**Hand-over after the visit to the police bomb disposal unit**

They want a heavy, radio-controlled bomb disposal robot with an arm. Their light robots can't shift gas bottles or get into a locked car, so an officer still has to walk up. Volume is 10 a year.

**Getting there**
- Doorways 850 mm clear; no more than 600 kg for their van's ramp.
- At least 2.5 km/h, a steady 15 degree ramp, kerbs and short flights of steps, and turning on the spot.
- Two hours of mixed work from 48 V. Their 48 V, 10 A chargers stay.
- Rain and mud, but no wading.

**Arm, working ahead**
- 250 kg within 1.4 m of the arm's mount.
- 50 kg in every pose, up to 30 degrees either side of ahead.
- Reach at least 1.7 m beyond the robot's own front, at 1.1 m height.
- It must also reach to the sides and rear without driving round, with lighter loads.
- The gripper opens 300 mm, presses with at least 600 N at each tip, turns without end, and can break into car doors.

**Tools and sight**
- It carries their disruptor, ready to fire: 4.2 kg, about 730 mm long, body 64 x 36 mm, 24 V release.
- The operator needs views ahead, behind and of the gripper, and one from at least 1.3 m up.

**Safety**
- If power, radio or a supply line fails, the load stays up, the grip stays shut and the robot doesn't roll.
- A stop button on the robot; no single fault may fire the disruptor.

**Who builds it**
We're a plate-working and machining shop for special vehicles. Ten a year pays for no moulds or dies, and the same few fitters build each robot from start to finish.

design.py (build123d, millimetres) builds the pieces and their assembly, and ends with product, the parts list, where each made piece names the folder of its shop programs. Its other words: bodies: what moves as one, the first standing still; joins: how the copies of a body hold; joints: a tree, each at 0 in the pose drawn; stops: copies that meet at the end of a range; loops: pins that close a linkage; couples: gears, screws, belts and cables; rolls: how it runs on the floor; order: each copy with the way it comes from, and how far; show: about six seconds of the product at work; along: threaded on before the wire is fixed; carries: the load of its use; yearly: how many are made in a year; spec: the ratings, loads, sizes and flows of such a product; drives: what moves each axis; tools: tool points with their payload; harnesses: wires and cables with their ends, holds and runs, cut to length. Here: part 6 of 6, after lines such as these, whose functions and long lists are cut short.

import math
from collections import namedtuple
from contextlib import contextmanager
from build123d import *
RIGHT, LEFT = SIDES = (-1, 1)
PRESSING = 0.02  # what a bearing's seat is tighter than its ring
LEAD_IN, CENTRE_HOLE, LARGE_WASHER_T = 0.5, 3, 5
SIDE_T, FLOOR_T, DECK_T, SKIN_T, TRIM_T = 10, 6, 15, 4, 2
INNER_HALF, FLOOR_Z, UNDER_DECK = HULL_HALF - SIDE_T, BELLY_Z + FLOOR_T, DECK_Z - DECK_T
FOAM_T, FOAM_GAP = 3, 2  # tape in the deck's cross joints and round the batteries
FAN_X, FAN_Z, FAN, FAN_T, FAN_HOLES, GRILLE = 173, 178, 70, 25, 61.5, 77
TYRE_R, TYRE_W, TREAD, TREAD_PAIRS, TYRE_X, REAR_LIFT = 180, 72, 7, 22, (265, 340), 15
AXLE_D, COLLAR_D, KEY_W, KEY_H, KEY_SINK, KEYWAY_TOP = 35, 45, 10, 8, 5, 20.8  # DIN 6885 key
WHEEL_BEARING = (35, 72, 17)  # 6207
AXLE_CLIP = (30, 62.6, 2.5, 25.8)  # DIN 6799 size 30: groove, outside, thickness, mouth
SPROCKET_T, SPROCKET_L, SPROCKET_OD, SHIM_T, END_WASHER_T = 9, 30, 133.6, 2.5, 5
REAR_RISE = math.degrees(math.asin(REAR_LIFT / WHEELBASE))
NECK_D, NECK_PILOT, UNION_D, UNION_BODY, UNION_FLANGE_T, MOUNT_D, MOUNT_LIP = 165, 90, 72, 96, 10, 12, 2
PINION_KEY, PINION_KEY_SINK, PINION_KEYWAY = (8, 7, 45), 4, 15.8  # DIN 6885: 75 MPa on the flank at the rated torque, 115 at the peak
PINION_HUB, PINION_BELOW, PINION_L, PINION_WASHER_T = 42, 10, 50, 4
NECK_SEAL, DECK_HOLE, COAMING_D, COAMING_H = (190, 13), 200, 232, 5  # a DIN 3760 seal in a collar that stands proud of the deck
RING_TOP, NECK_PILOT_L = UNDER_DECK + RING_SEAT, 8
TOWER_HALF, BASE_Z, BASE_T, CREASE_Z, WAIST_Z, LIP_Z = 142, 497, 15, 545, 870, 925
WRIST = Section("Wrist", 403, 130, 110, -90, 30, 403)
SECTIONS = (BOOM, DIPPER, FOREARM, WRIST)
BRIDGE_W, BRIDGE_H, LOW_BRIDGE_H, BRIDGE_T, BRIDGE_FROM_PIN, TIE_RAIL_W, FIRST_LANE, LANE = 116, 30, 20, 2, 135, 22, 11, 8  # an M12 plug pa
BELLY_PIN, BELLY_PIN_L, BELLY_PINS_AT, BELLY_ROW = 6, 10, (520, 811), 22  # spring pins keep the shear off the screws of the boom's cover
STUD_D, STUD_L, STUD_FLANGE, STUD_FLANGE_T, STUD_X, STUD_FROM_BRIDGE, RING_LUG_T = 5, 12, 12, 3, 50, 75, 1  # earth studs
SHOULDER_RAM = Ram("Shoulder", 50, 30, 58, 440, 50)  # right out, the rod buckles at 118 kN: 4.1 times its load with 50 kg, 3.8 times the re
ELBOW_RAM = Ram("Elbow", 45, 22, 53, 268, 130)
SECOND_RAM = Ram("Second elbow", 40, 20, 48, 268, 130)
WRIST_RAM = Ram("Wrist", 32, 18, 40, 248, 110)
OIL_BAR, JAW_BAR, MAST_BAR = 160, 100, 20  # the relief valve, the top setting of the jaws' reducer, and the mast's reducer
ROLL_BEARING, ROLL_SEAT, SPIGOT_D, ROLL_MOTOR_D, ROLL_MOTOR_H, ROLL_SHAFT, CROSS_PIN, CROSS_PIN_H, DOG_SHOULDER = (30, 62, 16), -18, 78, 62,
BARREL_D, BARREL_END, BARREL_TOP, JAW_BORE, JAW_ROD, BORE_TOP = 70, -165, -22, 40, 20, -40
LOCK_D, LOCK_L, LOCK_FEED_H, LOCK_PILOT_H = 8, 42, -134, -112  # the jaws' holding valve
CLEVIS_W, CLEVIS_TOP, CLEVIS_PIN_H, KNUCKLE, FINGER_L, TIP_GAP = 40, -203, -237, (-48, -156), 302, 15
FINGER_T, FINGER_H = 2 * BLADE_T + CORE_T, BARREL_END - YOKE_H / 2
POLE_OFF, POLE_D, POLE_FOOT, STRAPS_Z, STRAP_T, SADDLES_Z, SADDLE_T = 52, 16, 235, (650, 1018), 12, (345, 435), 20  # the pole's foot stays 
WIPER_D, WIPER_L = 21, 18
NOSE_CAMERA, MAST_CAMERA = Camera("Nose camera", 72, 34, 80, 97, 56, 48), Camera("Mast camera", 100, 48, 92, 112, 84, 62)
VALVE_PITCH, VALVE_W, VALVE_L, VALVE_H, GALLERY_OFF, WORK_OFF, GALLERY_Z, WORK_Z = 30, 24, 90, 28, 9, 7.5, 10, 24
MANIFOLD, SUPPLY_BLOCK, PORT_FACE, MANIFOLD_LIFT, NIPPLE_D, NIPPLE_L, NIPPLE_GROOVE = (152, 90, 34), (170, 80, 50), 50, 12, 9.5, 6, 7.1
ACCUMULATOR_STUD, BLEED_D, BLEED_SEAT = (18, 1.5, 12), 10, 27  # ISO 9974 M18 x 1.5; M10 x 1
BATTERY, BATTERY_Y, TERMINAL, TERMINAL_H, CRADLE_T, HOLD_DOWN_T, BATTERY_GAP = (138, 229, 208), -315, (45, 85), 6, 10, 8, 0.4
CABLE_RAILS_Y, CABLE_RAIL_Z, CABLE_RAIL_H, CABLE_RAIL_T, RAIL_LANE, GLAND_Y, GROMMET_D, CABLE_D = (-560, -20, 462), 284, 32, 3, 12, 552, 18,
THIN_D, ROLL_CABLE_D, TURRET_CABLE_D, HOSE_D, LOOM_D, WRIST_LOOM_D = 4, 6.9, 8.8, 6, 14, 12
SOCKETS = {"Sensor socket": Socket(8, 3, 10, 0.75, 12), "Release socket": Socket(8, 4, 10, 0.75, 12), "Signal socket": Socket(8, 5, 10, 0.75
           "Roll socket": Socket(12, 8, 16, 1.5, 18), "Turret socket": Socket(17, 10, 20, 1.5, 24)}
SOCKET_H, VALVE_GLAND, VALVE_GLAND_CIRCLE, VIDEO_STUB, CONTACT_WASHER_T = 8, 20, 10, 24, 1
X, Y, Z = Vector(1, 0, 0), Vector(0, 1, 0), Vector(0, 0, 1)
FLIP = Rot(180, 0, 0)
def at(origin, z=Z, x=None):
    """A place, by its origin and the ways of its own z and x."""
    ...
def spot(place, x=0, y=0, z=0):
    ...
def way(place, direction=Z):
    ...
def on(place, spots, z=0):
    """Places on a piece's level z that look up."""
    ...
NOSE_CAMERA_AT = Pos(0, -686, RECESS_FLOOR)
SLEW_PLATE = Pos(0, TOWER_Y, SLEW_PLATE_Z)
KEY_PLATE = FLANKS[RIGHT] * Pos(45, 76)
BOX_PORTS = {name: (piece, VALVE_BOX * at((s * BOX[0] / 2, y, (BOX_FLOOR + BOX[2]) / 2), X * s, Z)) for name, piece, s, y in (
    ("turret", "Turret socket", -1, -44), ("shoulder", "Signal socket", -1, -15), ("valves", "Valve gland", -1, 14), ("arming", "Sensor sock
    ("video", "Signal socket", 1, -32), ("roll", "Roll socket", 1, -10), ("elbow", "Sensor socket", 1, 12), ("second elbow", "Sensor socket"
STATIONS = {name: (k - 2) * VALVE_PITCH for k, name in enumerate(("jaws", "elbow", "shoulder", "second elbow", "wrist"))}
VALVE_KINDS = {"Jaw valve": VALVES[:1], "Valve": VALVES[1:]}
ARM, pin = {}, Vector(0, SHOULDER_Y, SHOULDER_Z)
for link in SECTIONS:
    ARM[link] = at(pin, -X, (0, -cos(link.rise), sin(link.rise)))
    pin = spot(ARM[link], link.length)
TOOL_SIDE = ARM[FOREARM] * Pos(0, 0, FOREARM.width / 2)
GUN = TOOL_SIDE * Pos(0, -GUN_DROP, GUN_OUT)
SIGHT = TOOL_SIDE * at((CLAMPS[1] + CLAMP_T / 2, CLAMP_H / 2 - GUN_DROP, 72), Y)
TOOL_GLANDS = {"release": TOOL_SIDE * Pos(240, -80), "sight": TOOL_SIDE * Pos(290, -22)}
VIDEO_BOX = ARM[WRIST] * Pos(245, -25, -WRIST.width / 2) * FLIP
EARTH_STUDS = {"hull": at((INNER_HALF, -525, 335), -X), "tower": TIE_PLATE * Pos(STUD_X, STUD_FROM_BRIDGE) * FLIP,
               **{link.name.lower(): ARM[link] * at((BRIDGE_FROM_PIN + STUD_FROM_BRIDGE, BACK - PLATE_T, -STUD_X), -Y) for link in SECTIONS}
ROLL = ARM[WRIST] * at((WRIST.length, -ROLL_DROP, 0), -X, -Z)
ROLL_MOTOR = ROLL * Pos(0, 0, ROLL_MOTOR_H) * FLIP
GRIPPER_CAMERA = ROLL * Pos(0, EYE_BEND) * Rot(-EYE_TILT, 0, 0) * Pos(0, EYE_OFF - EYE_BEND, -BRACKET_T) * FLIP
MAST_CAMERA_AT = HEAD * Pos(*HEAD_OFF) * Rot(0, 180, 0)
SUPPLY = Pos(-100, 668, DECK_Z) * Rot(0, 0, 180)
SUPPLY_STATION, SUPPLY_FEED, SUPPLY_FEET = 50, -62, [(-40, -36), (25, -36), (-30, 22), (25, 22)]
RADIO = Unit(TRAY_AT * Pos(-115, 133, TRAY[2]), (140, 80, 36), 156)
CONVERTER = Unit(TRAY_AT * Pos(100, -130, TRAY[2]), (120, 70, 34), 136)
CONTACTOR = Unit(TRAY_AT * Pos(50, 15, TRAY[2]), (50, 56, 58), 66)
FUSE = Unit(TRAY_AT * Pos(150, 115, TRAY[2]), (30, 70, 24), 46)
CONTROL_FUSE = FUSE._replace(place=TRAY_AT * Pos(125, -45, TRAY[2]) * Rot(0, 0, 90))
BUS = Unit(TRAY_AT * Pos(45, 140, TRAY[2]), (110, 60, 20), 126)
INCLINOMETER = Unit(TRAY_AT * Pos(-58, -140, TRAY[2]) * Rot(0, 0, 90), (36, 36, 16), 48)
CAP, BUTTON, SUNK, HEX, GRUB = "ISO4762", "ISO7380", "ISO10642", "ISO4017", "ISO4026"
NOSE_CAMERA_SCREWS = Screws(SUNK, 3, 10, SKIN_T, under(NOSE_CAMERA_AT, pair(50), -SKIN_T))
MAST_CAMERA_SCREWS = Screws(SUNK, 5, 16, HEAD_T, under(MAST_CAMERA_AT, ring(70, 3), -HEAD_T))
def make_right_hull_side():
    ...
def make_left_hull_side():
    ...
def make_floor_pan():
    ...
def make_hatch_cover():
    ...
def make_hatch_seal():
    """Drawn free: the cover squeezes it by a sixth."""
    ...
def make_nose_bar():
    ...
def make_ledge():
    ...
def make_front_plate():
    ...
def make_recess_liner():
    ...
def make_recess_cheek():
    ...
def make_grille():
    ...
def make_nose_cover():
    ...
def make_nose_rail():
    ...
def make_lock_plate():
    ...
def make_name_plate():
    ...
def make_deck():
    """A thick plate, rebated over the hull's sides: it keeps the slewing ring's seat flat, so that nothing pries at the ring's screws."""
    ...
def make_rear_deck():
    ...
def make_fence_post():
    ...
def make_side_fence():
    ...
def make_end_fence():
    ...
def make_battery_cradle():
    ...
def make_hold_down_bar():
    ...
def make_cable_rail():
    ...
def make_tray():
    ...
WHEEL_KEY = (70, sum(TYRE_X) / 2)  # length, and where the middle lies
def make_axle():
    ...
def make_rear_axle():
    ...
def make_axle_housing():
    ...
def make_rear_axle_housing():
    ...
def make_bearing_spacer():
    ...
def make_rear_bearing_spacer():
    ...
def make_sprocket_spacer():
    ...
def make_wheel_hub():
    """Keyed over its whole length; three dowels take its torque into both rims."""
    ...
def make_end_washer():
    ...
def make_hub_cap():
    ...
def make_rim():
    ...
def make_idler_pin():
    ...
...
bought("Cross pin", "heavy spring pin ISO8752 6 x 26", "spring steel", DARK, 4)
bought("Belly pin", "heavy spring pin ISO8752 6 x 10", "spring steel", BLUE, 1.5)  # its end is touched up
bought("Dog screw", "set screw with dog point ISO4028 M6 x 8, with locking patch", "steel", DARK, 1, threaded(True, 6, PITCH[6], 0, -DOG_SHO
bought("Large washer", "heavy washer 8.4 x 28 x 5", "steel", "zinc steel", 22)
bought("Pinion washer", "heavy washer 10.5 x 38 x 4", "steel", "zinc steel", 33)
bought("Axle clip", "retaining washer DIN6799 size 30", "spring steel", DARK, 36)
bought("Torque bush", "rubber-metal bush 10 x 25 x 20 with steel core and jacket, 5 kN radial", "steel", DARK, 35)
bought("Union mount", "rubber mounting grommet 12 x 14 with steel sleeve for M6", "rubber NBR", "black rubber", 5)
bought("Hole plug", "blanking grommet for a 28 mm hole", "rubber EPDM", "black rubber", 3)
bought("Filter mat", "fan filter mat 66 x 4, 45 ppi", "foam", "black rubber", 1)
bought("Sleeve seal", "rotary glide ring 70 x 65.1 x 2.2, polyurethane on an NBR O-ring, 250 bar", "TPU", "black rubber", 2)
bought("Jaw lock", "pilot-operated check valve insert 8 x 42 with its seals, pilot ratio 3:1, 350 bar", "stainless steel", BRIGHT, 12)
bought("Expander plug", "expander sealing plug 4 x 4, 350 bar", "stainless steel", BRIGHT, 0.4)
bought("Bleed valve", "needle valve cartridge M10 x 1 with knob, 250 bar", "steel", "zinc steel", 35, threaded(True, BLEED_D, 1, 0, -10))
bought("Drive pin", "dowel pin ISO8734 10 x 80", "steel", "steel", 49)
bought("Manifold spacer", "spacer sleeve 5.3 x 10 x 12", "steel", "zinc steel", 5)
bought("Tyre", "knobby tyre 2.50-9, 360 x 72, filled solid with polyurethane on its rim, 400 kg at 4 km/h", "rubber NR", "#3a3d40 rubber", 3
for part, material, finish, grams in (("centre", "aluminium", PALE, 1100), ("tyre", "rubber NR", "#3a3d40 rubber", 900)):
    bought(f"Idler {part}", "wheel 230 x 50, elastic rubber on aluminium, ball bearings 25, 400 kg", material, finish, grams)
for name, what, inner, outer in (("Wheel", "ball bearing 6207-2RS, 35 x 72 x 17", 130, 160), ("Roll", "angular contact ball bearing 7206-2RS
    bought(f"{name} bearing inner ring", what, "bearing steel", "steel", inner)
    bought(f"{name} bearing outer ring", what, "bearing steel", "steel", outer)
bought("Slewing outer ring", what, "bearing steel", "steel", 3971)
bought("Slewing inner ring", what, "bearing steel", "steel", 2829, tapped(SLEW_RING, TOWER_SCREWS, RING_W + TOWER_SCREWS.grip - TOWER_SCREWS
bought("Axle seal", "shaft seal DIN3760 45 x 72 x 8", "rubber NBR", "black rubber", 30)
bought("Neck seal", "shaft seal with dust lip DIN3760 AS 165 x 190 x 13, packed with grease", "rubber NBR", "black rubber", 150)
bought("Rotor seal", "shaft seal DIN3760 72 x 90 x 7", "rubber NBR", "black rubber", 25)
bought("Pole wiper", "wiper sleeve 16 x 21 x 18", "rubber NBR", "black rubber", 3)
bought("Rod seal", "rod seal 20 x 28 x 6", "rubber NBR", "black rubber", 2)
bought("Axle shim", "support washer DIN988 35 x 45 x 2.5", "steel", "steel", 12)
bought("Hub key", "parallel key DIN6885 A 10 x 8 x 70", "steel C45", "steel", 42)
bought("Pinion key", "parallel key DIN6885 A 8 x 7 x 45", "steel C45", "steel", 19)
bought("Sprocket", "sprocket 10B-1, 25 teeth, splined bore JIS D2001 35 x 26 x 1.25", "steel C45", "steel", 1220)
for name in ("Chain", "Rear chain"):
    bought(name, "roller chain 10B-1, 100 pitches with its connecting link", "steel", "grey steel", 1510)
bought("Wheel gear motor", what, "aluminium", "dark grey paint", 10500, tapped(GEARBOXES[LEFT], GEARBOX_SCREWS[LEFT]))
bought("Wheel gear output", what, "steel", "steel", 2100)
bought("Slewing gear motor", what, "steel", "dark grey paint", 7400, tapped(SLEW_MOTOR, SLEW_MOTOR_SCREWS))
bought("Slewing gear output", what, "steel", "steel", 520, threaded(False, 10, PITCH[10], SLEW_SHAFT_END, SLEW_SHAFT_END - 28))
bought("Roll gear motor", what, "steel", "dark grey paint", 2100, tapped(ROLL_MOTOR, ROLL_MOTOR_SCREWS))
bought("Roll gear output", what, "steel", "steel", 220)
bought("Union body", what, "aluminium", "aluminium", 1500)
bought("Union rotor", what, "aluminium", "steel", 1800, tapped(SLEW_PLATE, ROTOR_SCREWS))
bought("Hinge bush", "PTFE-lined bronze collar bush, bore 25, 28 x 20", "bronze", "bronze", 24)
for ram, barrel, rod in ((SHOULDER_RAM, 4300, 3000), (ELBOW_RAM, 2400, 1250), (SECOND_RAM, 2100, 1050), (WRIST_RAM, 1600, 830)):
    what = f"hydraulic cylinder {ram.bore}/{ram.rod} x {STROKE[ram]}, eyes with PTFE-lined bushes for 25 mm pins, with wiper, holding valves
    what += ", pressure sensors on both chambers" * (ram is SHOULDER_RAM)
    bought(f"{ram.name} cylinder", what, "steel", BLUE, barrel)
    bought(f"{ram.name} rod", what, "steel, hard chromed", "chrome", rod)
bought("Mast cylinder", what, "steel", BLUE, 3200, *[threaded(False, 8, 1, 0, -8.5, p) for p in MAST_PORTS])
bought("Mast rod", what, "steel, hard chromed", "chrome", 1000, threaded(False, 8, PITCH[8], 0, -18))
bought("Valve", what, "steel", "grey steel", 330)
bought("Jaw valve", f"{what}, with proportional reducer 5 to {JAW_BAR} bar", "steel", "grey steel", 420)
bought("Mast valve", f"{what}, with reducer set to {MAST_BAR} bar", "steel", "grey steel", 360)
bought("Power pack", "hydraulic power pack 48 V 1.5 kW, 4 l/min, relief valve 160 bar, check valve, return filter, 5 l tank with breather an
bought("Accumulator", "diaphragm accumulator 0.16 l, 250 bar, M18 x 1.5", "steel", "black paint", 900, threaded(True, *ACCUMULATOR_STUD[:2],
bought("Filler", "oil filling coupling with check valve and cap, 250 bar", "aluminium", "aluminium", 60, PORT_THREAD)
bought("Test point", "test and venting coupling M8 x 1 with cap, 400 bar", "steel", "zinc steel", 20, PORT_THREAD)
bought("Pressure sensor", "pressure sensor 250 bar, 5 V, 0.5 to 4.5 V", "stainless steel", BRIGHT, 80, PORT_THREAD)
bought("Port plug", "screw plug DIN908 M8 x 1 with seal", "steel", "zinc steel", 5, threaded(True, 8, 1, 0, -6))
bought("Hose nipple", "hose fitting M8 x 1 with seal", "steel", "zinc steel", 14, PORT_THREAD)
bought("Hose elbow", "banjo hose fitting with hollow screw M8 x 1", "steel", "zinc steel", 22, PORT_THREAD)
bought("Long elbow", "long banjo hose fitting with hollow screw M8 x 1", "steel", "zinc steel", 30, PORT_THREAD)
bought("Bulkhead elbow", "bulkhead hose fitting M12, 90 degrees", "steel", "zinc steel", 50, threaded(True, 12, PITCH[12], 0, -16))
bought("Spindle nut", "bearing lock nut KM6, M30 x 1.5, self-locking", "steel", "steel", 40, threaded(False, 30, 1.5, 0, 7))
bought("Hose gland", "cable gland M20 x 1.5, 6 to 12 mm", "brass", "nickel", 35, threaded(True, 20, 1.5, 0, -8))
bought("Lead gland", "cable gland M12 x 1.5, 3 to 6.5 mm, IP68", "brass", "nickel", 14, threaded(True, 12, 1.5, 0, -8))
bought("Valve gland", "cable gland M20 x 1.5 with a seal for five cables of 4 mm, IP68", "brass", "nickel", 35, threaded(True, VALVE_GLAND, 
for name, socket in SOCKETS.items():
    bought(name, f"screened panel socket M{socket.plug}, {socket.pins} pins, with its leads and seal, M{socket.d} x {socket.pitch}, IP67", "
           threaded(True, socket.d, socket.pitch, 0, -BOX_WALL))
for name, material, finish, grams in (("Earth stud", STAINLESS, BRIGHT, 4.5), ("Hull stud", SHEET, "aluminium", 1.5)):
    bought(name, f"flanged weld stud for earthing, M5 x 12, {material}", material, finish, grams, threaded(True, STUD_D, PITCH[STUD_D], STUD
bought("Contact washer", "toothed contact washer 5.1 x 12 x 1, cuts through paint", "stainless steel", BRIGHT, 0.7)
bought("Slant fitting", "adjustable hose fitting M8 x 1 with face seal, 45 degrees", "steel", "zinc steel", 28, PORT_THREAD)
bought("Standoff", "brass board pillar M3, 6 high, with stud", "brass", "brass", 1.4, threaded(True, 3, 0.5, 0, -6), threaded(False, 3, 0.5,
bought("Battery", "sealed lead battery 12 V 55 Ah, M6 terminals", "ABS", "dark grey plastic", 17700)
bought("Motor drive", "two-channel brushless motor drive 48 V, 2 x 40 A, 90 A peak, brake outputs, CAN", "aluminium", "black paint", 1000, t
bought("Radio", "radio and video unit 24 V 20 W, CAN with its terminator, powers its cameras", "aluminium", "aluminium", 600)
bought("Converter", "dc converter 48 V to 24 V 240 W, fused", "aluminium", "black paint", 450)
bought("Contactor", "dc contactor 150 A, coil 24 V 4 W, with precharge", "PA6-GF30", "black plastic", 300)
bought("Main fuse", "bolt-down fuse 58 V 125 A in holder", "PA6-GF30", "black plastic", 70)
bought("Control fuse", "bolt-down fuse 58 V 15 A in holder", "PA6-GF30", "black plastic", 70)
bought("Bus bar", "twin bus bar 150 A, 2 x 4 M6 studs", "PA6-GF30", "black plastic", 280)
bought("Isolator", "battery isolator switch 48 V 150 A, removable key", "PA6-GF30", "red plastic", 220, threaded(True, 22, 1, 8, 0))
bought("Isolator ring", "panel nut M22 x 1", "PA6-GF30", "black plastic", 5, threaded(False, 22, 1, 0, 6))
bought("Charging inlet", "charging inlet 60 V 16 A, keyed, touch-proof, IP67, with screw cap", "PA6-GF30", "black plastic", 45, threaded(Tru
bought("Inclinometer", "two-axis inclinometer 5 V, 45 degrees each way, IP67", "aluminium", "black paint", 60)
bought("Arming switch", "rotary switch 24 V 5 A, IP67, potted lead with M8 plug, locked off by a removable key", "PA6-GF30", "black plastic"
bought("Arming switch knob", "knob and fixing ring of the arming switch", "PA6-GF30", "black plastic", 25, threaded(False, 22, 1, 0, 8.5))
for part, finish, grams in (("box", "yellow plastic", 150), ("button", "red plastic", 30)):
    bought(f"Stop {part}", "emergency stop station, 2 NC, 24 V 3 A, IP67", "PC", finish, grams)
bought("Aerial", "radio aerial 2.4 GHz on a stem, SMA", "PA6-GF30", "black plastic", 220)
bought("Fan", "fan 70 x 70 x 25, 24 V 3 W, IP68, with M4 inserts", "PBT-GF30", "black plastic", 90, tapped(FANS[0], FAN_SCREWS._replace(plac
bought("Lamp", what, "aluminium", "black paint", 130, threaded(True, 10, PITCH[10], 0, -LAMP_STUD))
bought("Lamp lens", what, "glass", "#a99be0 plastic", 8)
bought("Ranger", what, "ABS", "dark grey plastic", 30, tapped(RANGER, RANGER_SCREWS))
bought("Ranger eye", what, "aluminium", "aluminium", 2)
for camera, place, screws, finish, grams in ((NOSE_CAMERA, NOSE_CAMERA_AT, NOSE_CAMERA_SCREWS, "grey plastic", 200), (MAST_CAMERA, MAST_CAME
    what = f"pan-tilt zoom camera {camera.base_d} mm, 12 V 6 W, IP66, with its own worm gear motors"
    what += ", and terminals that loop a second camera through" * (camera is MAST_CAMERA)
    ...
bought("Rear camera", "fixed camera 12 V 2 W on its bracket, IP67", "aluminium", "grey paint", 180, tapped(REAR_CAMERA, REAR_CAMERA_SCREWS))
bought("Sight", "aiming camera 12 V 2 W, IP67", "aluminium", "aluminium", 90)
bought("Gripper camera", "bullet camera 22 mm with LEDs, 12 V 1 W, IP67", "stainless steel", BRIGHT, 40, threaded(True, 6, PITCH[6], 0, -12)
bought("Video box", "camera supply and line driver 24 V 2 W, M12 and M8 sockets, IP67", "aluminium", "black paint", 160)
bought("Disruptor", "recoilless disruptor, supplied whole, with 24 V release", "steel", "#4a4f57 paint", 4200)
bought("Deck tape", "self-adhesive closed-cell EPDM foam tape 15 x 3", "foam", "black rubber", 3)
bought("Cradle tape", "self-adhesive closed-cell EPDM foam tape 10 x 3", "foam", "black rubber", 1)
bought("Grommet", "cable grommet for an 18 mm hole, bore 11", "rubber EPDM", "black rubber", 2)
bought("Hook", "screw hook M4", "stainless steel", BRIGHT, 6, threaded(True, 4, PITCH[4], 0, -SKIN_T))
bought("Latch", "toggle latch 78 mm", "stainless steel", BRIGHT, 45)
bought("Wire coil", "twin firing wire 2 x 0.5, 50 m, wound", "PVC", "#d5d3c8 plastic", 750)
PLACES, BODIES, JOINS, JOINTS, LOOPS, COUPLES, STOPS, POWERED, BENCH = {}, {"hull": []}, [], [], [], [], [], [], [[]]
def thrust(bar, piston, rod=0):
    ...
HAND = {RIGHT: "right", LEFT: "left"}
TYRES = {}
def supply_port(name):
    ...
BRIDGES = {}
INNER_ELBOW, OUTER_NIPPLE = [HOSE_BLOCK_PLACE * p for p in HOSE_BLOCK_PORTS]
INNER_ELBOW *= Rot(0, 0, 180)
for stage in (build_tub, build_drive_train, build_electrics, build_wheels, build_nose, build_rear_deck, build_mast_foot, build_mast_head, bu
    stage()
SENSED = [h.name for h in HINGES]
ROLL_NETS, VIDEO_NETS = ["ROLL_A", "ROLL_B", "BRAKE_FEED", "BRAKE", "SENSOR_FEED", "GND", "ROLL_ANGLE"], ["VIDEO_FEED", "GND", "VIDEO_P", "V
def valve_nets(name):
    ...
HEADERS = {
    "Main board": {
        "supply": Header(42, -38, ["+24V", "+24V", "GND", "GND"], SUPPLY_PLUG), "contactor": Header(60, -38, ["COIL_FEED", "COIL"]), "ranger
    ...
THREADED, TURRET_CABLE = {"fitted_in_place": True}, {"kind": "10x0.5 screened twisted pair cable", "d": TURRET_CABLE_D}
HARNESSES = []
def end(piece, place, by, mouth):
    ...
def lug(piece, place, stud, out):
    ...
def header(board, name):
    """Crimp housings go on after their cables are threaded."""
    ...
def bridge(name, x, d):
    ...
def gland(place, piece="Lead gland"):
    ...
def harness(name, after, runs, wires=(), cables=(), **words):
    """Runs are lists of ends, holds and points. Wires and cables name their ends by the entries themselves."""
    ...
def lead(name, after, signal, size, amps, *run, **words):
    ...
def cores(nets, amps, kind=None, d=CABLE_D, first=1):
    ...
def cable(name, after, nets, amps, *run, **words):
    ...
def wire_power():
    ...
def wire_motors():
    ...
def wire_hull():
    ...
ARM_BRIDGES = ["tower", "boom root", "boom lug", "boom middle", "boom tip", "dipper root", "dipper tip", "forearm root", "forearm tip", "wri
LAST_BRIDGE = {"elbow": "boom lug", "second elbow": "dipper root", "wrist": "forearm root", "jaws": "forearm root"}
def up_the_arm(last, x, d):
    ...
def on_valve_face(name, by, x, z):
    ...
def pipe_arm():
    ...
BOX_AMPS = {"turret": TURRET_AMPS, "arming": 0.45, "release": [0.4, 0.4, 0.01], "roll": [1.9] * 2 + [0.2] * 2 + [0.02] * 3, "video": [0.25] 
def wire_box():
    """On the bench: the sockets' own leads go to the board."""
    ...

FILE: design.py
def wire_arm():
    after, headers = "Video guard-1", HEADERS["Valve board"]

    def from_box(name):
        piece, place = BOX_PORTS[name]
        return end(piece, place, f"M{SOCKETS[piece].plug} {SOCKETS[piece].pins}", Pos(0, 0, SOCKET_H)) | ({"exit": list(X), "row": list(Y)} if name == "roll" else {})

    def boxed(title, name, *run, **words):
        cable(title, after, headers[name].nets, BOX_AMPS[name], from_box(name), *run, **words)

    boxed("Slip ring lead", "turret", (-42, 364, 571), end("Union rotor", SLEW_PLATE, "lead", UNION_LEAD), **TURRET_CABLE)
    boxed("Shoulder sensor cable", "shoulder", (-42, 385, 610), (-34, 418, 650), (-10, 420, 720), (35, 385, 750), on_valve_face("shoulder", "M8 5", 0, 6), kind="5x0.14 screened robot cable")
    boxed("Arming cable", "arming", (-66, 305, 612), (-76, 275, 612), end("Arming switch", KEY_PLATE, "lead", Pos(0, 0, -24) * FLIP), d=THIN_D)

    # Each valve has a jacketed cable with a sealed plug, and a hole of its own in the gland's seal
    plug, (piece, place), first, runs, cables = header("Valve board", "valves"), BOX_PORTS["valves"], 1, [], []
    coils = [end(kind, p, "M8 4", VALVE_SOCKET) | THREADED | {"after": after} for kind, places in VALVE_KINDS.items() for p in places]
    for (name, x), coil, hole in zip(STATIONS.items(), coils, on(place, VALVE_GLAND_WAYS)):
        runs.append([plug, gland(hole, piece), (hole.position.X + 6, hole.position.Y - 22, 626), (x / 2 - 26, 281, 645), (x - 3, 260, 648), coil])
        cables.append((plug, coil, cores(valve_nets(name), 0.4, d=THIN_D, first=first)))
        first += len(valve_nets(name))
    harness("Valve loom", "Valve board-1", runs, cables=cables)

    # The firing line has a screened cable, a lane and a kind of box socket of its own
    lane = RIGHT * (FIRST_LANE + 4 * LANE)
    ties = up_the_arm("forearm root", lane, CABLE_D)
    ties[ARM_BRIDGES.index("boom lug")] = spot(BRIDGES["boom lug"][1], 0, -CABLE_D) + X * lane  # between the boom's tubes it is only threaded through the bridge
    boxed("Release cable", "release", *ties, gland(TOOL_GLANDS["release"]), spot(TOOL_SIDE, 190, -105, 50),
          spot(TOOL_SIDE, 80, -135, 55), spot(TOOL_SIDE, 22, -122, 82), end("Disruptor", GUN, "M8 4", GUN_LEAD) | THREADED, kind="3x0.25 screened twisted pair robot cable with drain wire")
    holds = {name: bridge(name, 0, WRIST_LOOM_D if name == "wrist root" else LOOM_D) for name in ARM_BRIDGES}
    roll, video = end("Roll gear motor", ROLL_MOTOR, "M12 8", ROLL_MOTOR_SOCKET) | {"after": "@roll unit"}, end("Video box", VIDEO_BOX, "M12 8", VIDEO_INLET)
    sensors, sight = {name: on_valve_face(name, "M8 3", 0, 6) for name in SENSED[1:]}, end("Sight", SIGHT, "M8 3", at((-30, 0, 26), -X)) | THREADED
    branches = {"roll": (roll, "7x0.34 screened twisted pair robot cable", ROLL_CABLE_D), "video": (video, "5x0.14 screened twisted pair robot cable"),
                **{name: (sensor, "3x0.14 screened robot cable", THIN_D) for name, sensor in sensors.items()}}
    runs = [[from_box(name), *[(-35, 372, 975)] * (name in sensors), holds["tower"]] for name in branches]
    runs += [[*holds.values(), roll], [holds["wrist root"], video], *[[holds[LAST_BRIDGE[name]], sensor] for name, sensor in sensors.items()],
             [holds["forearm root"], spot(TOOL_GLANDS["sight"], -40, 5, -48), gland(TOOL_GLANDS["sight"]), spot(TOOL_SIDE, 340, 10, 62), sight]]
    cables = [(from_box(name), to, cores(headers[name].nets, BOX_AMPS[name], *kind)) for name, (to, *kind) in branches.items()]
    harness("Arm loom", after, runs, cables=[*cables, (video, sight, cores(["+12V", "GND", "SIGHT_VIDEO"], 0.2, "3x0.25 screened robot cable", first=len(VIDEO_NETS) + 1))])
    HARNESSES[-1]["runs"][len(branches)]["cover"] = "braid"
    cable("Gripper camera cable", "@gripper camera", ["+12V", "GND", "GRIPPER_VIDEO"], 0.1, end("Video box", VIDEO_BOX, "M8 3", VIDEO_SOCKET), (150, -1400, 1285), (200, -1360, 1225), (130, -1325, 1145),
          end("Gripper camera", GRIPPER_CAMERA, "lead", GRIPPER_CAMERA_LEAD), kind="3x0.25 screened cable", d=6)


def wire_bonds():
    size, bodies = "4 mm2 flex black", list(EARTH_STUDS)

    def stud(body, out, level=0):
        return end("Hull stud" if body == "hull" else "Earth stud", EARTH_STUDS[body], "ring M5", Pos(0, 0, STUD_FLANGE_T + level * RING_LUG_T)) | {"out": list(out), "row": list(way(EARTH_STUDS[body]))}

    lead("Hull bond", "Cable rail-3", "GND", size, 0.1, lug("Converter", CONVERTER.place, CONVERTER_STUDS[0] * Pos(0, 0, 2), -Y), (110, -480, 356), (170, -462, 352), stud("hull", Y))
    last, start = stud("tower", Z), 0
    for link, body in zip(SECTIONS, bodies[2:]):
        stop, ahead = ARM_BRIDGES.index(f"{body} root") + 1, way(ARM[link], X)
        ties = [bridge(name, FIRST_LANE + (2 if link is WRIST else 4) * LANE, CABLE_D) for name in ARM_BRIDGES[start:stop]]
        lead(f"{link.name} bond", "Video guard-1", "GND", size, 0.1, last, *ties, stud(body, -ahead))
        last, start = stud(body, ahead, 1), stop


for stage in (wire_power, wire_motors, wire_hull, pipe_arm, wire_box, wire_arm, wire_bonds):
    stage()


def copies(name, piece):
    return [place * piece for place in PLACES[name]]


if __name__ == "__main__":
    assembly = Compound(children=[
        *copies("Floor pan", make_floor_pan()),  # Floor pan
        *copies("Right hull side", make_right_hull_side()),  # Right hull side
        *copies("Left hull side", make_left_hull_side()),  # Left hull side
        *copies("Battery cradle", make_battery_cradle()),  # Battery cradle
        *copies("Nose bar", make_nose_bar()),  # Nose bar
        *copies("Ledge", make_ledge()),  # Ledge
        *copies("Mast saddle", make_mast_saddle()),  # Mast saddle
        *copies("Idler pin", make_idler_pin()),  # Idler pin
        *copies("End washer", make_end_washer()),  # End washer
        *copies("Wheel gear motor", make_wheel_gear_motor()),  # Wheel gear motor
        *copies("Wheel gear output", make_wheel_gear_output()),  # Wheel gear output
        *copies("Torque arm", make_torque_arm()),  # Torque arm
        *copies("Torque bush", make_torque_bush()),  # Torque bush
        *copies("Sprocket", make_sprocket()),  # Sprocket
        *copies("Sprocket spacer", make_sprocket_spacer()),  # Sprocket spacer
        *copies("Axle housing", make_axle_housing()),  # Axle housing
        *copies("Rear axle housing", make_rear_axle_housing()),  # Rear axle housing
        *copies("Wheel bearing outer ring", make_race(WHEEL_BEARING, True)),  # Wheel bearing outer ring
        *copies("Wheel bearing inner ring", make_race(WHEEL_BEARING, False)),  # Wheel bearing inner ring
        *copies("Axle seal", make_ring(COLLAR_D, WHEEL_BEARING[1], 8)),  # Axle seal
        *copies("Rear axle", make_rear_axle()),  # Rear axle
        *copies("Bearing spacer", make_bearing_spacer()),  # Bearing spacer
        *copies("Rear bearing spacer", make_rear_bearing_spacer()),  # Rear bearing spacer
        *copies("Axle shim", make_ring(AXLE_D + 0.1, COLLAR_D, SHIM_T)),  # Axle shim
        *copies("Hub key", make_key(KEY_W, KEY_H, WHEEL_KEY[0])),  # Hub key
        *copies("Axle clip", make_e_clip(*AXLE_CLIP)),  # Axle clip
        *copies("Torque nut", make_nut(10, 16, 8.4, 3)),  # Torque nut
        *copies("Axle", make_axle()),  # Axle
        *copies("Rear tensioner post", make_rear_tensioner_post()),  # Rear tensioner post
        *copies("Tensioner shoe", make_tensioner_shoe()),  # Tensioner shoe
        *copies("Large washer", make_ring(8.4, 28, LARGE_WASHER_T)),  # Large washer
        *copies("Rear chain", make_chain(REAR_RISE)),  # Rear chain
        *copies("Front tensioner post", make_front_tensioner_post()),  # Front tensioner post
        *copies("Chain", make_chain()),  # Chain
        *copies("Tensioner plate", make_tensioner_plate()),  # Tensioner plate
        *copies("Cradle tape", rounded_plate(200, CRADLE_T, FOAM_T, 1)),  # Cradle tape
        *copies("Battery", make_battery()),  # Battery
        *copies("Stay rod", make_ring(0, 8, 230, -230)),  # Stay rod
        *copies("Hold down bar", make_hold_down_bar()),  # Hold down bar
        *copies("Stay nut", make_nut(8, 13, 6.8, 2.4)),  # Stay nut
        *copies("Motor drive", make_motor_drive()),  # Motor drive
        *copies("Tray", make_tray()),  # Tray
        *copies("Radio", tray_unit(RADIO, mouths=RADIO_MOUTHS)),  # Radio
        *copies("Converter", tray_unit(CONVERTER, CONVERTER_STUDS, CONVERTER_MOUTHS)),  # Converter
        *copies("Contactor", tray_unit(CONTACTOR, CONTACTOR_STUDS, [COIL_MOUTH])),  # Contactor
        *copies("Main fuse", tray_unit(FUSE, FUSE_STUDS)),  # Main fuse
        *copies("Control fuse", tray_unit(CONTROL_FUSE, FUSE_STUDS)),  # Control fuse
        *copies("Bus bar", tray_unit(BUS, BUS_STUDS)),  # Bus bar
        *copies("Inclinometer", tray_unit(INCLINOMETER)),  # Inclinometer
        *copies("Standoff", make_standoff()),  # Standoff
        *copies("Main board", make_main_board()),  # Main board
        *copies("Isolator", make_isolator()),  # Isolator
        *copies("Charging inlet", make_charging_inlet()),  # Charging inlet
        *copies("Isolator ring", make_nut(22, 30, 6)),  # Isolator ring
        *copies("Cable rail", make_cable_rail()),  # Cable rail
        *copies("Rail nut", make_nut(5, 8, 4.7, 1.5)),  # Rail nut
        *copies("Idler centre", make_idler_centre()),  # Idler centre
        *copies("Idler tyre", make_idler_tyre()),  # Idler tyre
        *copies("Rim", make_rim()),  # Rim
        *copies("Tyre", make_tyre()),  # Tyre
        *copies("Wheel hub", make_wheel_hub()),  # Wheel hub
        *copies("Drive pin", make_drive_pin()),  # Drive pin
        *copies("Hub cap", make_hub_cap()),  # Hub cap
        *copies("Front plate", make_front_plate()),  # Front plate
        *copies("Recess liner", make_recess_liner()),  # Recess liner
        *copies("Recess cheek", make_recess_cheek()),  # Recess cheek
        *copies("Fan", make_fan()),  # Fan
        *copies("Filter mat", make_ring(0, FAN - 4, SKIN_T)),  # Filter mat
        *copies("Grille", make_grille()),  # Grille
        *copies("Grommet", make_grommet()),  # Grommet
        *copies("Hook", make_hook()),  # Hook
        *copies("Nose camera base", make_camera_base(NOSE_CAMERA, NOSE_CAMERA_AT, NOSE_CAMERA_SCREWS)),  # Nose camera base
        *copies("Nose camera yoke", make_camera_yoke(NOSE_CAMERA)),  # Nose camera yoke
        *copies("Nose camera head", make_camera_head(NOSE_CAMERA)),  # Nose camera head
        *copies("Nose camera lens", make_lens(32)),  # Nose camera lens
        *copies("Ranger", make_ranger()),  # Ranger
        *copies("Ranger eye", make_ring(8, 17, 8)),  # Ranger eye
        *copies("Rear deck", make_rear_deck()),  # Rear deck
        *copies("Fence post", make_fence_post()),  # Fence post
        *copies("Power pack", make_power_pack()),  # Power pack
        *copies("Feed seal", make_o_ring(7, 1.5)),  # Feed seal
        *copies("Supply block", make_supply_block()),  # Supply block
        *copies("Port plug", make_port_plug()),  # Port plug
        *copies("Bleed valve", make_bleed_valve()),  # Bleed valve
        *copies("Hose elbow", make_hose_elbow()),  # Hose elbow
        *copies("Hose nipple", make_hose_nipple()),  # Hose nipple
        *copies("Filler", make_can(22, 62, 10, 5)),  # Filler
        *copies("Pressure sensor", make_can(22, 55)),  # Pressure sensor
        *copies("Accumulator", make_can(80, 92, 10, 30, ACCUMULATOR_STUD)),  # Accumulator
        *copies("Mast valve", make_valve()),  # Mast valve
        *copies("Hose gland", make_cable_gland(20, 10)),  # Hose gland
        *copies("Lead gland", make_cable_gland(12, CABLE_D)),  # Lead gland
        *copies("Stop box", make_stop_box()),  # Stop box
        *copies("Stop button", make_stop_button()),  # Stop button
        *copies("Aerial", make_aerial()),  # Aerial
        *copies("Mast cylinder", make_mast_barrel()),  # Mast cylinder
        *copies("Mast rod", make_mast_rod()),  # Mast rod
        *copies("Mast strap", make_mast_strap()),  # Mast strap
        *copies("Pole wiper", make_ring(POLE_D, WIPER_D, WIPER_L)),  # Pole wiper
        *copies("Mast saddle cap", make_mast_saddle_cap()),  # Mast saddle cap
        *copies("Head plate", make_head_plate()),  # Head plate
        *copies("Camera hood", make_camera_hood()),  # Camera hood
        *copies("Head web", make_head_web()),  # Head web
        *copies("Pole socket", make_pole_socket()),  # Pole socket
        *copies("Mast camera base", make_camera_base(MAST_CAMERA, MAST_CAMERA_AT, MAST_CAMERA_SCREWS)),  # Mast camera base
        *copies("Mast camera yoke", make_camera_yoke(MAST_CAMERA)),  # Mast camera yoke
        *copies("Mast camera head", make_camera_head(MAST_CAMERA)),  # Mast camera head
        *copies("Mast camera lens", make_lens(32)),  # Mast camera lens
        *copies("Rear camera", make_rear_camera()),  # Rear camera
        *copies("Guide pole", make_guide_pole()),  # Guide pole
        *copies("Pole cap", make_pole_cap()),  # Pole cap
        *copies("Deck", make_deck()),  # Deck
        *copies("Deck tape", rounded_plate(2 * INNER_HALF, DECK_T, FOAM_T, 1)),  # Deck tape
        *copies("Slewing outer ring", make_slewing_outer_ring()),  # Slewing outer ring
        *copies("Slewing inner ring", make_slewing_inner_ring()),  # Slewing inner ring
        *copies("Slewing wheel", make_slewing_wheel()),  # Slewing wheel
        *copies("Slewing post", make_slewing_post()),  # Slewing post
        *copies("Slewing plate", make_slewing_plate()),  # Slewing plate
        *copies("Slewing gear motor", make_slewing_gear_motor()),  # Slewing gear motor
        *copies("Slewing gear output", make_slewing_gear_output()),  # Slewing gear output
        *copies("Pinion key", make_key(*PINION_KEY)),  # Pinion key
        *copies("Slewing pinion", make_slewing_pinion()),  # Slewing pinion

        *copies("Pinion washer", make_ring(10.5, 38, PINION_WASHER_T)),  # Pinion washer
        *copies("Union body", make_union_body()),  # Union body
        *copies("Union rotor", make_union_rotor()),  # Union rotor
        *copies("Union mount", make_union_mount()),  # Union mount
        *copies("Slewing neck", make_slewing_neck()),  # Slewing neck
        *copies("Seal collar", make_seal_collar()),  # Seal collar
        *copies("Neck seal", make_lip_seal(NECK_D, *NECK_SEAL)),  # Neck seal
        *copies("Rotor seal", make_lip_seal(UNION_D, NECK_PILOT, BASE_T - NECK_PILOT_L)),  # Rotor seal
        *copies("Tower base", make_tower_base()),  # Tower base
        *copies("Tower lug", make_tower_lug()),  # Tower lug
        *copies("Tower cheek", make_tower_cheek()),  # Tower cheek
        *copies("Tie plate", make_tie_plate()),  # Tie plate
        *copies("Tie bridge", make_tie_bridge()),  # Tie bridge
        *copies("Tower front", make_tower_front()),  # Tower front
        *copies("Tower ear", make_tower_ear()),  # Tower ear
        *copies("Flank frame", make_flank_frame()),  # Flank frame
        *copies("Tower girder", make_tower_girder()),  # Tower girder
        *copies("Manifold spacer", make_ring(5.3, 10, MANIFOLD_LIFT)),  # Manifold spacer
        *copies("Arm manifold", make_arm_manifold()),  # Arm manifold
        *copies("Jaw valve", make_valve()),  # Jaw valve
        *copies("Valve", make_valve()),  # Valve
        *copies("Valve box", make_valve_box()),  # Valve box
        *copies("Valve gland", make_cable_gland(VALVE_GLAND, THIN_D, VALVE_GLAND_WAYS)),  # Valve gland
        *copies("Sensor socket", make_panel_socket(SOCKETS["Sensor socket"])),  # Sensor socket
        *copies("Release socket", make_panel_socket(SOCKETS["Release socket"])),  # Release socket
        *copies("Signal socket", make_panel_socket(SOCKETS["Signal socket"])),  # Signal socket
        *copies("Roll socket", make_panel_socket(SOCKETS["Roll socket"])),  # Roll socket
        *copies("Turret socket", make_panel_socket(SOCKETS["Turret socket"])),  # Turret socket
        *copies("Contact washer", make_ring(5.1, 12, CONTACT_WASHER_T)),  # Contact washer
        *copies("Earth stud", make_earth_stud()),  # Earth stud
        *copies("Hull stud", make_earth_stud()),  # Hull stud
        *copies("Earth nut", make_nut(5, 8, 4.7, 1.5)),  # Earth nut
        *copies("Valve board", make_valve_board()),  # Valve board
        *copies("Box gasket", make_box_gasket()),  # Box gasket
        *copies("Box lid", make_box_lid()),  # Box lid
        *copies("Shoulder cylinder", make_ram_barrel(SHOULDER_RAM)),  # Shoulder cylinder
        *copies("Shoulder rod", make_ram_rod(SHOULDER_RAM)),  # Shoulder rod
        *copies("Ram pin", make_ram_pin()),  # Ram pin
        *copies("Dog screw", make_dog_screw()),  # Dog screw
        *copies("Boom back", make_boom_back()),  # Boom back
        *copies("Torsion tube", make_torsion_tube()),  # Torsion tube
        *copies("Boom web", make_boom_web()),  # Boom web
        *copies("Belly pin", make_ring(3.6, BELLY_PIN + 2 * PRESSING, BELLY_PIN_L, -BELLY_PIN_L)),  # Belly pin
        *copies("Low tie bridge", make_low_tie_bridge()),  # Low tie bridge
        *copies("Boom side", make_boom_side()),  # Boom side
        *copies("Hinge boss", make_hinge_boss()),  # Hinge boss
        *copies("Boom doubler", make_boom_doubler()),  # Boom doubler
        *copies("Boom tube", make_boom_tube()),  # Boom tube
        *copies("Ram lug", make_ram_lug()),  # Ram lug
        *copies("Left boom side", make_left_boom_side()),  # Left boom side
        *copies("Hinge bush", make_bush()),  # Hinge bush
        *copies("Elbow cylinder", make_ram_barrel(ELBOW_RAM)),  # Elbow cylinder
        *copies("Elbow rod", make_ram_rod(ELBOW_RAM)),  # Elbow rod
        *copies("Shoulder trunnion", make_shoulder_trunnion()),  # Shoulder trunnion
        *copies("Hole plug", make_hole_plug()),  # Hole plug
        *copies("Dipper back", make_dipper_back()),  # Dipper back
        *copies("Dipper side", make_dipper_side()),  # Dipper side
        *copies("Doubler", make_doubler()),  # Doubler
        *copies("Dipper tube", make_dipper_tube()),  # Dipper tube
        *copies("Left dipper side", make_left_dipper_side()),  # Left dipper side
        *copies("Second elbow cylinder", make_ram_barrel(SECOND_RAM)),  # Second elbow cylinder
        *copies("Second elbow rod", make_ram_rod(SECOND_RAM)),  # Second elbow rod
        *copies("Arm trunnion", make_arm_trunnion()),  # Arm trunnion
        *copies("Forearm back", make_forearm_back()),  # Forearm back
        *copies("Forearm rib", make_forearm_rib()),  # Forearm rib
        *copies("Right forearm side", make_right_forearm_side()),  # Right forearm side
        *copies("Forearm tube", make_forearm_tube()),  # Forearm tube
        *copies("Left forearm side", make_left_forearm_side()),  # Left forearm side
        *copies("Wrist cylinder", make_ram_barrel(WRIST_RAM)),  # Wrist cylinder
        *copies("Wrist rod", make_ram_rod(WRIST_RAM)),  # Wrist rod
        *copies("Hose block", make_hose_block()),  # Hose block
        *copies("Guard rail", make_guard_rail()),  # Guard rail
        *copies("Disruptor seat", make_disruptor_seat()),  # Disruptor seat
        *copies("Seat nut", make_nut(6, 10, 5.2, 1.8)),  # Seat nut
        *copies("Long elbow", make_hose_elbow(high=LONG_ELBOW_H)),  # Long elbow
        *copies("Bulkhead elbow", make_hose_elbow(12, 16, LONG_ELBOW_H)),  # Bulkhead elbow
        *copies("Bulkhead nut", make_nut(12, 18, 6)),  # Bulkhead nut
        *copies("Wrist back", make_wrist_back()),  # Wrist back
        *copies("Right wrist side", make_right_wrist_side()),  # Right wrist side
        *copies("Wrist tube", make_wrist_tube()),  # Wrist tube
        *copies("Left wrist side", make_left_wrist_side()),  # Left wrist side
        *copies("Roll block", make_roll_block()),  # Roll block
        *copies("Roll housing", make_roll_housing()),  # Roll housing
        *copies("Roll bearing outer ring", make_race(ROLL_BEARING, True)),  # Roll bearing outer ring
        *copies("Roll bearing inner ring", make_race(ROLL_BEARING, False)),  # Roll bearing inner ring
        *copies("Oil sleeve", make_oil_sleeve()),  # Oil sleeve
        *copies("Roll spindle", make_roll_spindle()),  # Roll spindle
        *copies("Expander plug", make_ring(0, 4 + 2 * PRESSING, 4, -4)),  # Expander plug
        *copies("Sleeve seal", make_glide_ring()),  # Sleeve seal
        *copies("Spindle nut", make_spindle_nut()),  # Spindle nut
        *copies("Roll motor mount", make_roll_motor_mount()),  # Roll motor mount
        *copies("Roll gear motor", make_roll_gear_motor()),  # Roll gear motor
        *copies("Roll gear output", make_roll_gear_output()),  # Roll gear output
        *copies("Cross pin", make_ring(3.6, CROSS_PIN + 2 * PRESSING, 26)),  # Cross pin
        *copies("Slant fitting", make_slant_fitting()),  # Slant fitting
        *copies("Test point", make_can(16, 20, 6)),  # Test point
        *copies("Camera bracket", make_camera_bracket()),  # Camera bracket
        *copies("Gripper camera", make_gripper_camera()),  # Gripper camera
        *copies("Jaw piston", make_jaw_piston()),  # Jaw piston
        *copies("Piston seal", make_o_ring(35)),  # Piston seal
        *copies("Jaw gland", make_jaw_gland()),  # Jaw gland
        *copies("Rod seal", make_rod_seal()),  # Rod seal
        *copies("Jaw lock", make_ring(0, LOCK_D, LOCK_L, -LOCK_L)),  # Jaw lock
        *copies("Gripper yoke", make_gripper_yoke()),  # Gripper yoke
        *copies("Clevis", make_clevis()),  # Clevis
        *copies("Jaw link", make_jaw_link()),  # Jaw link
        *copies("Link spacer", make_link_spacer()),  # Link spacer
        *copies("Link pin", make_link_pin()),  # Link pin
        *copies("Clip", make_e_clip()),  # Clip
        *copies("Tapped finger blade", make_tapped_finger_blade()),  # Tapped finger blade
        *copies("Finger core", make_finger_core()),  # Finger core
        *copies("Finger blade", make_finger_blade()),  # Finger blade
        *copies("Finger pin", make_finger_pin()),  # Finger pin
        *copies("Disruptor", make_disruptor()),  # Disruptor
        *copies("Disruptor cap", make_disruptor_cap()),  # Disruptor cap
        *copies("Sight", make_sight()),  # Sight
        *copies("Video box", make_video_box()),  # Video box
        *copies("Video guard", make_video_guard()),  # Video guard
        *copies("Name plate", make_name_plate()),  # Name plate
        *copies("Right tower cover", make_right_tower_cover()),  # Right tower cover
        *copies("Key plate", make_key_plate()),  # Key plate
        *copies("Arming switch", make_arming_switch()),  # Arming switch
        *copies("Arming switch knob", make_arming_switch_knob()),  # Arming switch knob
        *copies("Left tower cover", make_left_tower_cover()),  # Left tower cover
        *copies("Reel pin", make_reel_pin()),  # Reel pin
        *copies("Reel backing", make_reel_backing()),  # Reel backing
        *copies("Reel", make_reel()),  # Reel
        *copies("Reel spring", make_ring(17, 30, 0.8, -0.1)),  # Reel spring
        *copies("Wire coil", make_wire_coil()),  # Wire coil
        *copies("Rear tower cover", make_rear_tower_cover()),  # Rear tower cover
        *copies("Boom belly", make_boom_belly()),  # Boom belly
        *copies("Dipper belly", make_dipper_belly()),  # Dipper belly
        *copies("Forearm belly", make_forearm_belly()),  # Forearm belly
        *copies("Wrist belly", make_wrist_belly()),  # Wrist belly
        *copies("Boom band", make_boom_band()),  # Boom band
        *copies("Nose cover", make_nose_cover()),  # Nose cover
        *copies("Nose rail", make_nose_rail()),  # Nose rail
        *copies("Lamp", make_lamp()),  # Lamp
        *copies("Lamp lens", make_lens(28)),  # Lamp lens
        *copies("Lamp nut", make_nut(10, 16, 8.4, 3)),  # Lamp nut
        *copies("End fence", make_end_fence()),  # End fence
        *copies("Side fence", make_side_fence()),  # Side fence
        *copies("Latch", make_latch()),  # Latch
        *copies("Lock plate", make_lock_plate()),  # Lock plate
        *copies("Hatch seal", make_hatch_seal()),  # Hatch seal
        *copies("Hatch cover", make_hatch_cover()),  # Hatch cover
        *copies("Bolt M8x20", make_screw(HEX, 8, 20)),  # Bolt M8x20
        *copies("Bolt M12x25", make_screw(HEX, 12, 25)),  # Bolt M12x25
        *copies("Bolt M12x40", make_screw(HEX, 12, 40)),  # Bolt M12x40
        *copies("Button screw M4x6", make_screw(BUTTON, 4, 6)),  # Button screw M4x6
        *copies("Button screw M4x8", make_screw(BUTTON, 4, 8)),  # Button screw M4x8
        *copies("Button screw M4x10", make_screw(BUTTON, 4, 10)),  # Button screw M4x10
        *copies("Button screw M4x12", make_screw(BUTTON, 4, 12)),  # Button screw M4x12
        *copies("Button screw M4x16", make_screw(BUTTON, 4, 16)),  # Button screw M4x16
        *copies("Button screw M5x8", make_screw(BUTTON, 5, 8)),  # Button screw M5x8
        *copies("Button screw M5x10", make_screw(BUTTON, 5, 10)),  # Button screw M5x10
        *copies("Button screw M5x16", make_screw(BUTTON, 5, 16)),  # Button screw M5x16
        *copies("Button screw M5x25", make_screw(BUTTON, 5, 25)),  # Button screw M5x25
        *copies("Button screw M6x12", make_screw(BUTTON, 6, 12)),  # Button screw M6x12
        *copies("Button screw M6x20", make_screw(BUTTON, 6, 20)),  # Button screw M6x20
        *copies("Button screw M8x20", make_screw(BUTTON, 8, 20)),  # Button screw M8x20
        *copies("Button screw M10x30", make_screw(BUTTON, 10, 30)),  # Button screw M10x30
        *copies("Button screw M10x40", make_screw(BUTTON, 10, 40)),  # Button screw M10x40
        *copies("Cap screw M3x6", make_screw(CAP, 3, 6)),  # Cap screw M3x6
        *copies("Cap screw M3x10", make_screw(CAP, 3, 10)),  # Cap screw M3x10
        *copies("Cap screw M3x35", make_screw(CAP, 3, 35)),  # Cap screw M3x35
        *copies("Cap screw M5x16", make_screw(CAP, 5, 16)),  # Cap screw M5x16
        *copies("Cap screw M6x25", make_screw(CAP, 6, 25)),  # Cap screw M6x25
        *copies("Cap screw M6x30", make_screw(CAP, 6, 30)),  # Cap screw M6x30
        *copies("Cap screw M6x35", make_screw(CAP, 6, 35)),  # Cap screw M6x35
        *copies("Cap screw M6x40", make_screw(CAP, 6, 40)),  # Cap screw M6x40
        *copies("Cap screw M6x60", make_screw(CAP, 6, 60)),  # Cap screw M6x60
        *copies("Cap screw M6x80", make_screw(CAP, 6, 80)),  # Cap screw M6x80
        *copies("Cap screw M8x25", make_screw(CAP, 8, 25)),  # Cap screw M8x25
        *copies("Cap screw M8x30", make_screw(CAP, 8, 30)),  # Cap screw M8x30
        *copies("Cap screw M8x45", make_screw(CAP, 8, 45)),  # Cap screw M8x45
        *copies("Cap screw M10x20", make_screw(CAP, 10, 20)),  # Cap screw M10x20
        *copies("Set screw M6x8", make_screw(GRUB, 6, 8)),  # Set screw M6x8
        *copies("Sunk screw M3x10", make_screw(SUNK, 3, 10)),  # Sunk screw M3x10
        *copies("Sunk screw M4x20", make_screw(SUNK, 4, 20)),  # Sunk screw M4x20
        *copies("Sunk screw M4x50", make_screw(SUNK, 4, 50)),  # Sunk screw M4x50
        *copies("Sunk screw M5x10", make_screw(SUNK, 5, 10)),  # Sunk screw M5x10
        *copies("Sunk screw M5x16", make_screw(SUNK, 5, 16)),  # Sunk screw M5x16
        *copies("Sunk screw M5x20", make_screw(SUNK, 5, 20)),  # Sunk screw M5x20
        *copies("Sunk screw M5x35", make_screw(SUNK, 5, 35)),  # Sunk screw M5x35
        *copies("Sunk screw M5x55", make_screw(SUNK, 5, 55)),  # Sunk screw M5x55
        *copies("Sunk screw M6x50", make_screw(SUNK, 6, 50)),  # Sunk screw M6x50
        *copies("Sunk screw M8x25", make_screw(SUNK, 8, 25)),  # Sunk screw M8x25
        *copies("Sunk screw M8x30", make_screw(SUNK, 8, 30)),  # Sunk screw M8x30
        *copies("Sunk screw M8x50", make_screw(SUNK, 8, 50)),  # Sunk screw M8x50
    ])

APPROACH = 400
product = {
    "name": "Six-wheel bomb disposal robot with hydraulic arm",
    "yearly": 10,
    "pieces": PIECES,
    "bodies": BODIES,
    "joins": JOINS,
    "joints": JOINTS,
    "stops": STOPS,
    "loops": LOOPS,
    "couples": COUPLES,
    "drives": POWERED,
    "harnesses": HARNESSES,
    "rolls": {"along": [0, -1, 0], "wheels": [[body, tyre] for body, tyre in TYRES.items() if "rear" not in body]},
    # Within 30 degrees of ahead it is to lift 50 kg in every pose, and 250 kg within 1.4 m of the tower in those with the boom low.
    # Neither is met yet: the first waits for a shoulder cylinder of 55 mm bore, the second for a load hook on the gripper yoke.
    # Tipping allows 40 kg to 1.6 m astern and to 1.1 m abeam, and only the empty jaws at full stretch abeam. The controller weighs the load by the shoulder
    # cylinder's two pressures, reads the slope from the inclinometer, and stops slewing and reaching once the centre of mass is 85% of the way to the tyres.
    "tools": [{"on": "Gripper yoke-1", "at": list(spot(ROLL, z=FINGER_H - FINGER_L + 50)), "payload_kg": 40}],
    "order": BENCH[0],
    "show": [
        {"move": {"roll": APPROACH, **{f"{hand} rear wheel": math.degrees(APPROACH / TYRE_R) for hand in HAND.values()}, "mast": 300, "jaws": 70, "mast camera tilt": 25}, "seconds": 1.5},
        {"move": {"shoulder": -17, "elbow": -5, "second elbow": 4, "wrist": 18}, "seconds": 1.5},
        {"move": {"jaws": 12}, "seconds": 0.7},
        {"move": {"shoulder": -6, "elbow": 12, "second elbow": 25, "wrist": -31}, "seconds": 1.3},
        {"move": {"tower": 42, "gripper roll": 90, "mast camera pan": 60}, "seconds": 1.5},
    ],
    "carries": [{"on": ["Gripper yoke-1"], "newtons": 400}],
    "spec": {
        "grams": 473000,
        "volts": 48,
        "loads": [{"on": "Gripper yoke-1", "newtons": 2450}, *[{"in": f"{piece}-1", "bar": OIL_BAR} for piece in ("Supply block", "Arm manifold")],
                  *[{"in": f"{piece}-1", "bar": JAW_BAR} for piece in ("Oil sleeve", "Roll spindle", "Hose block")]],
        # At least 600 N at each tip, over an opening of 300 mm. A bar gives 13 N with the jaws shut, 36 at 256 mm and 79 wide open:
        # the operator sets the reducer for the opening that the gripper camera shows
        "work": [{"drive": "jaws", "by": "fluid", "out": "left finger", "travel": 28, "newtons": 2 * 600 * FINGER_L, "rated": round(thrust(JAW_BAR, JAW_BORE, JAW_ROD))}],
        # Hoses and bought units join these two stretches of the pressure line
        "flows": [{"of": "oil", "bar": pressure, "in": list(start), "out": list(finish), "bore": 2.5} for pressure, start, finish in (
            (OIL_BAR, spot(SUPPLY, SUPPLY_FEED, -GALLERY_OFF, -20), spot(supply_port("P"), z=NIPPLE_H - 2)),
            (JAW_BAR, spot(INNER_ELBOW, ELBOW_OUT - 2, 0, LONG_ELBOW_H), spot(OUTER_NIPPLE, z=NIPPLE_H - 2)))],
    },
}
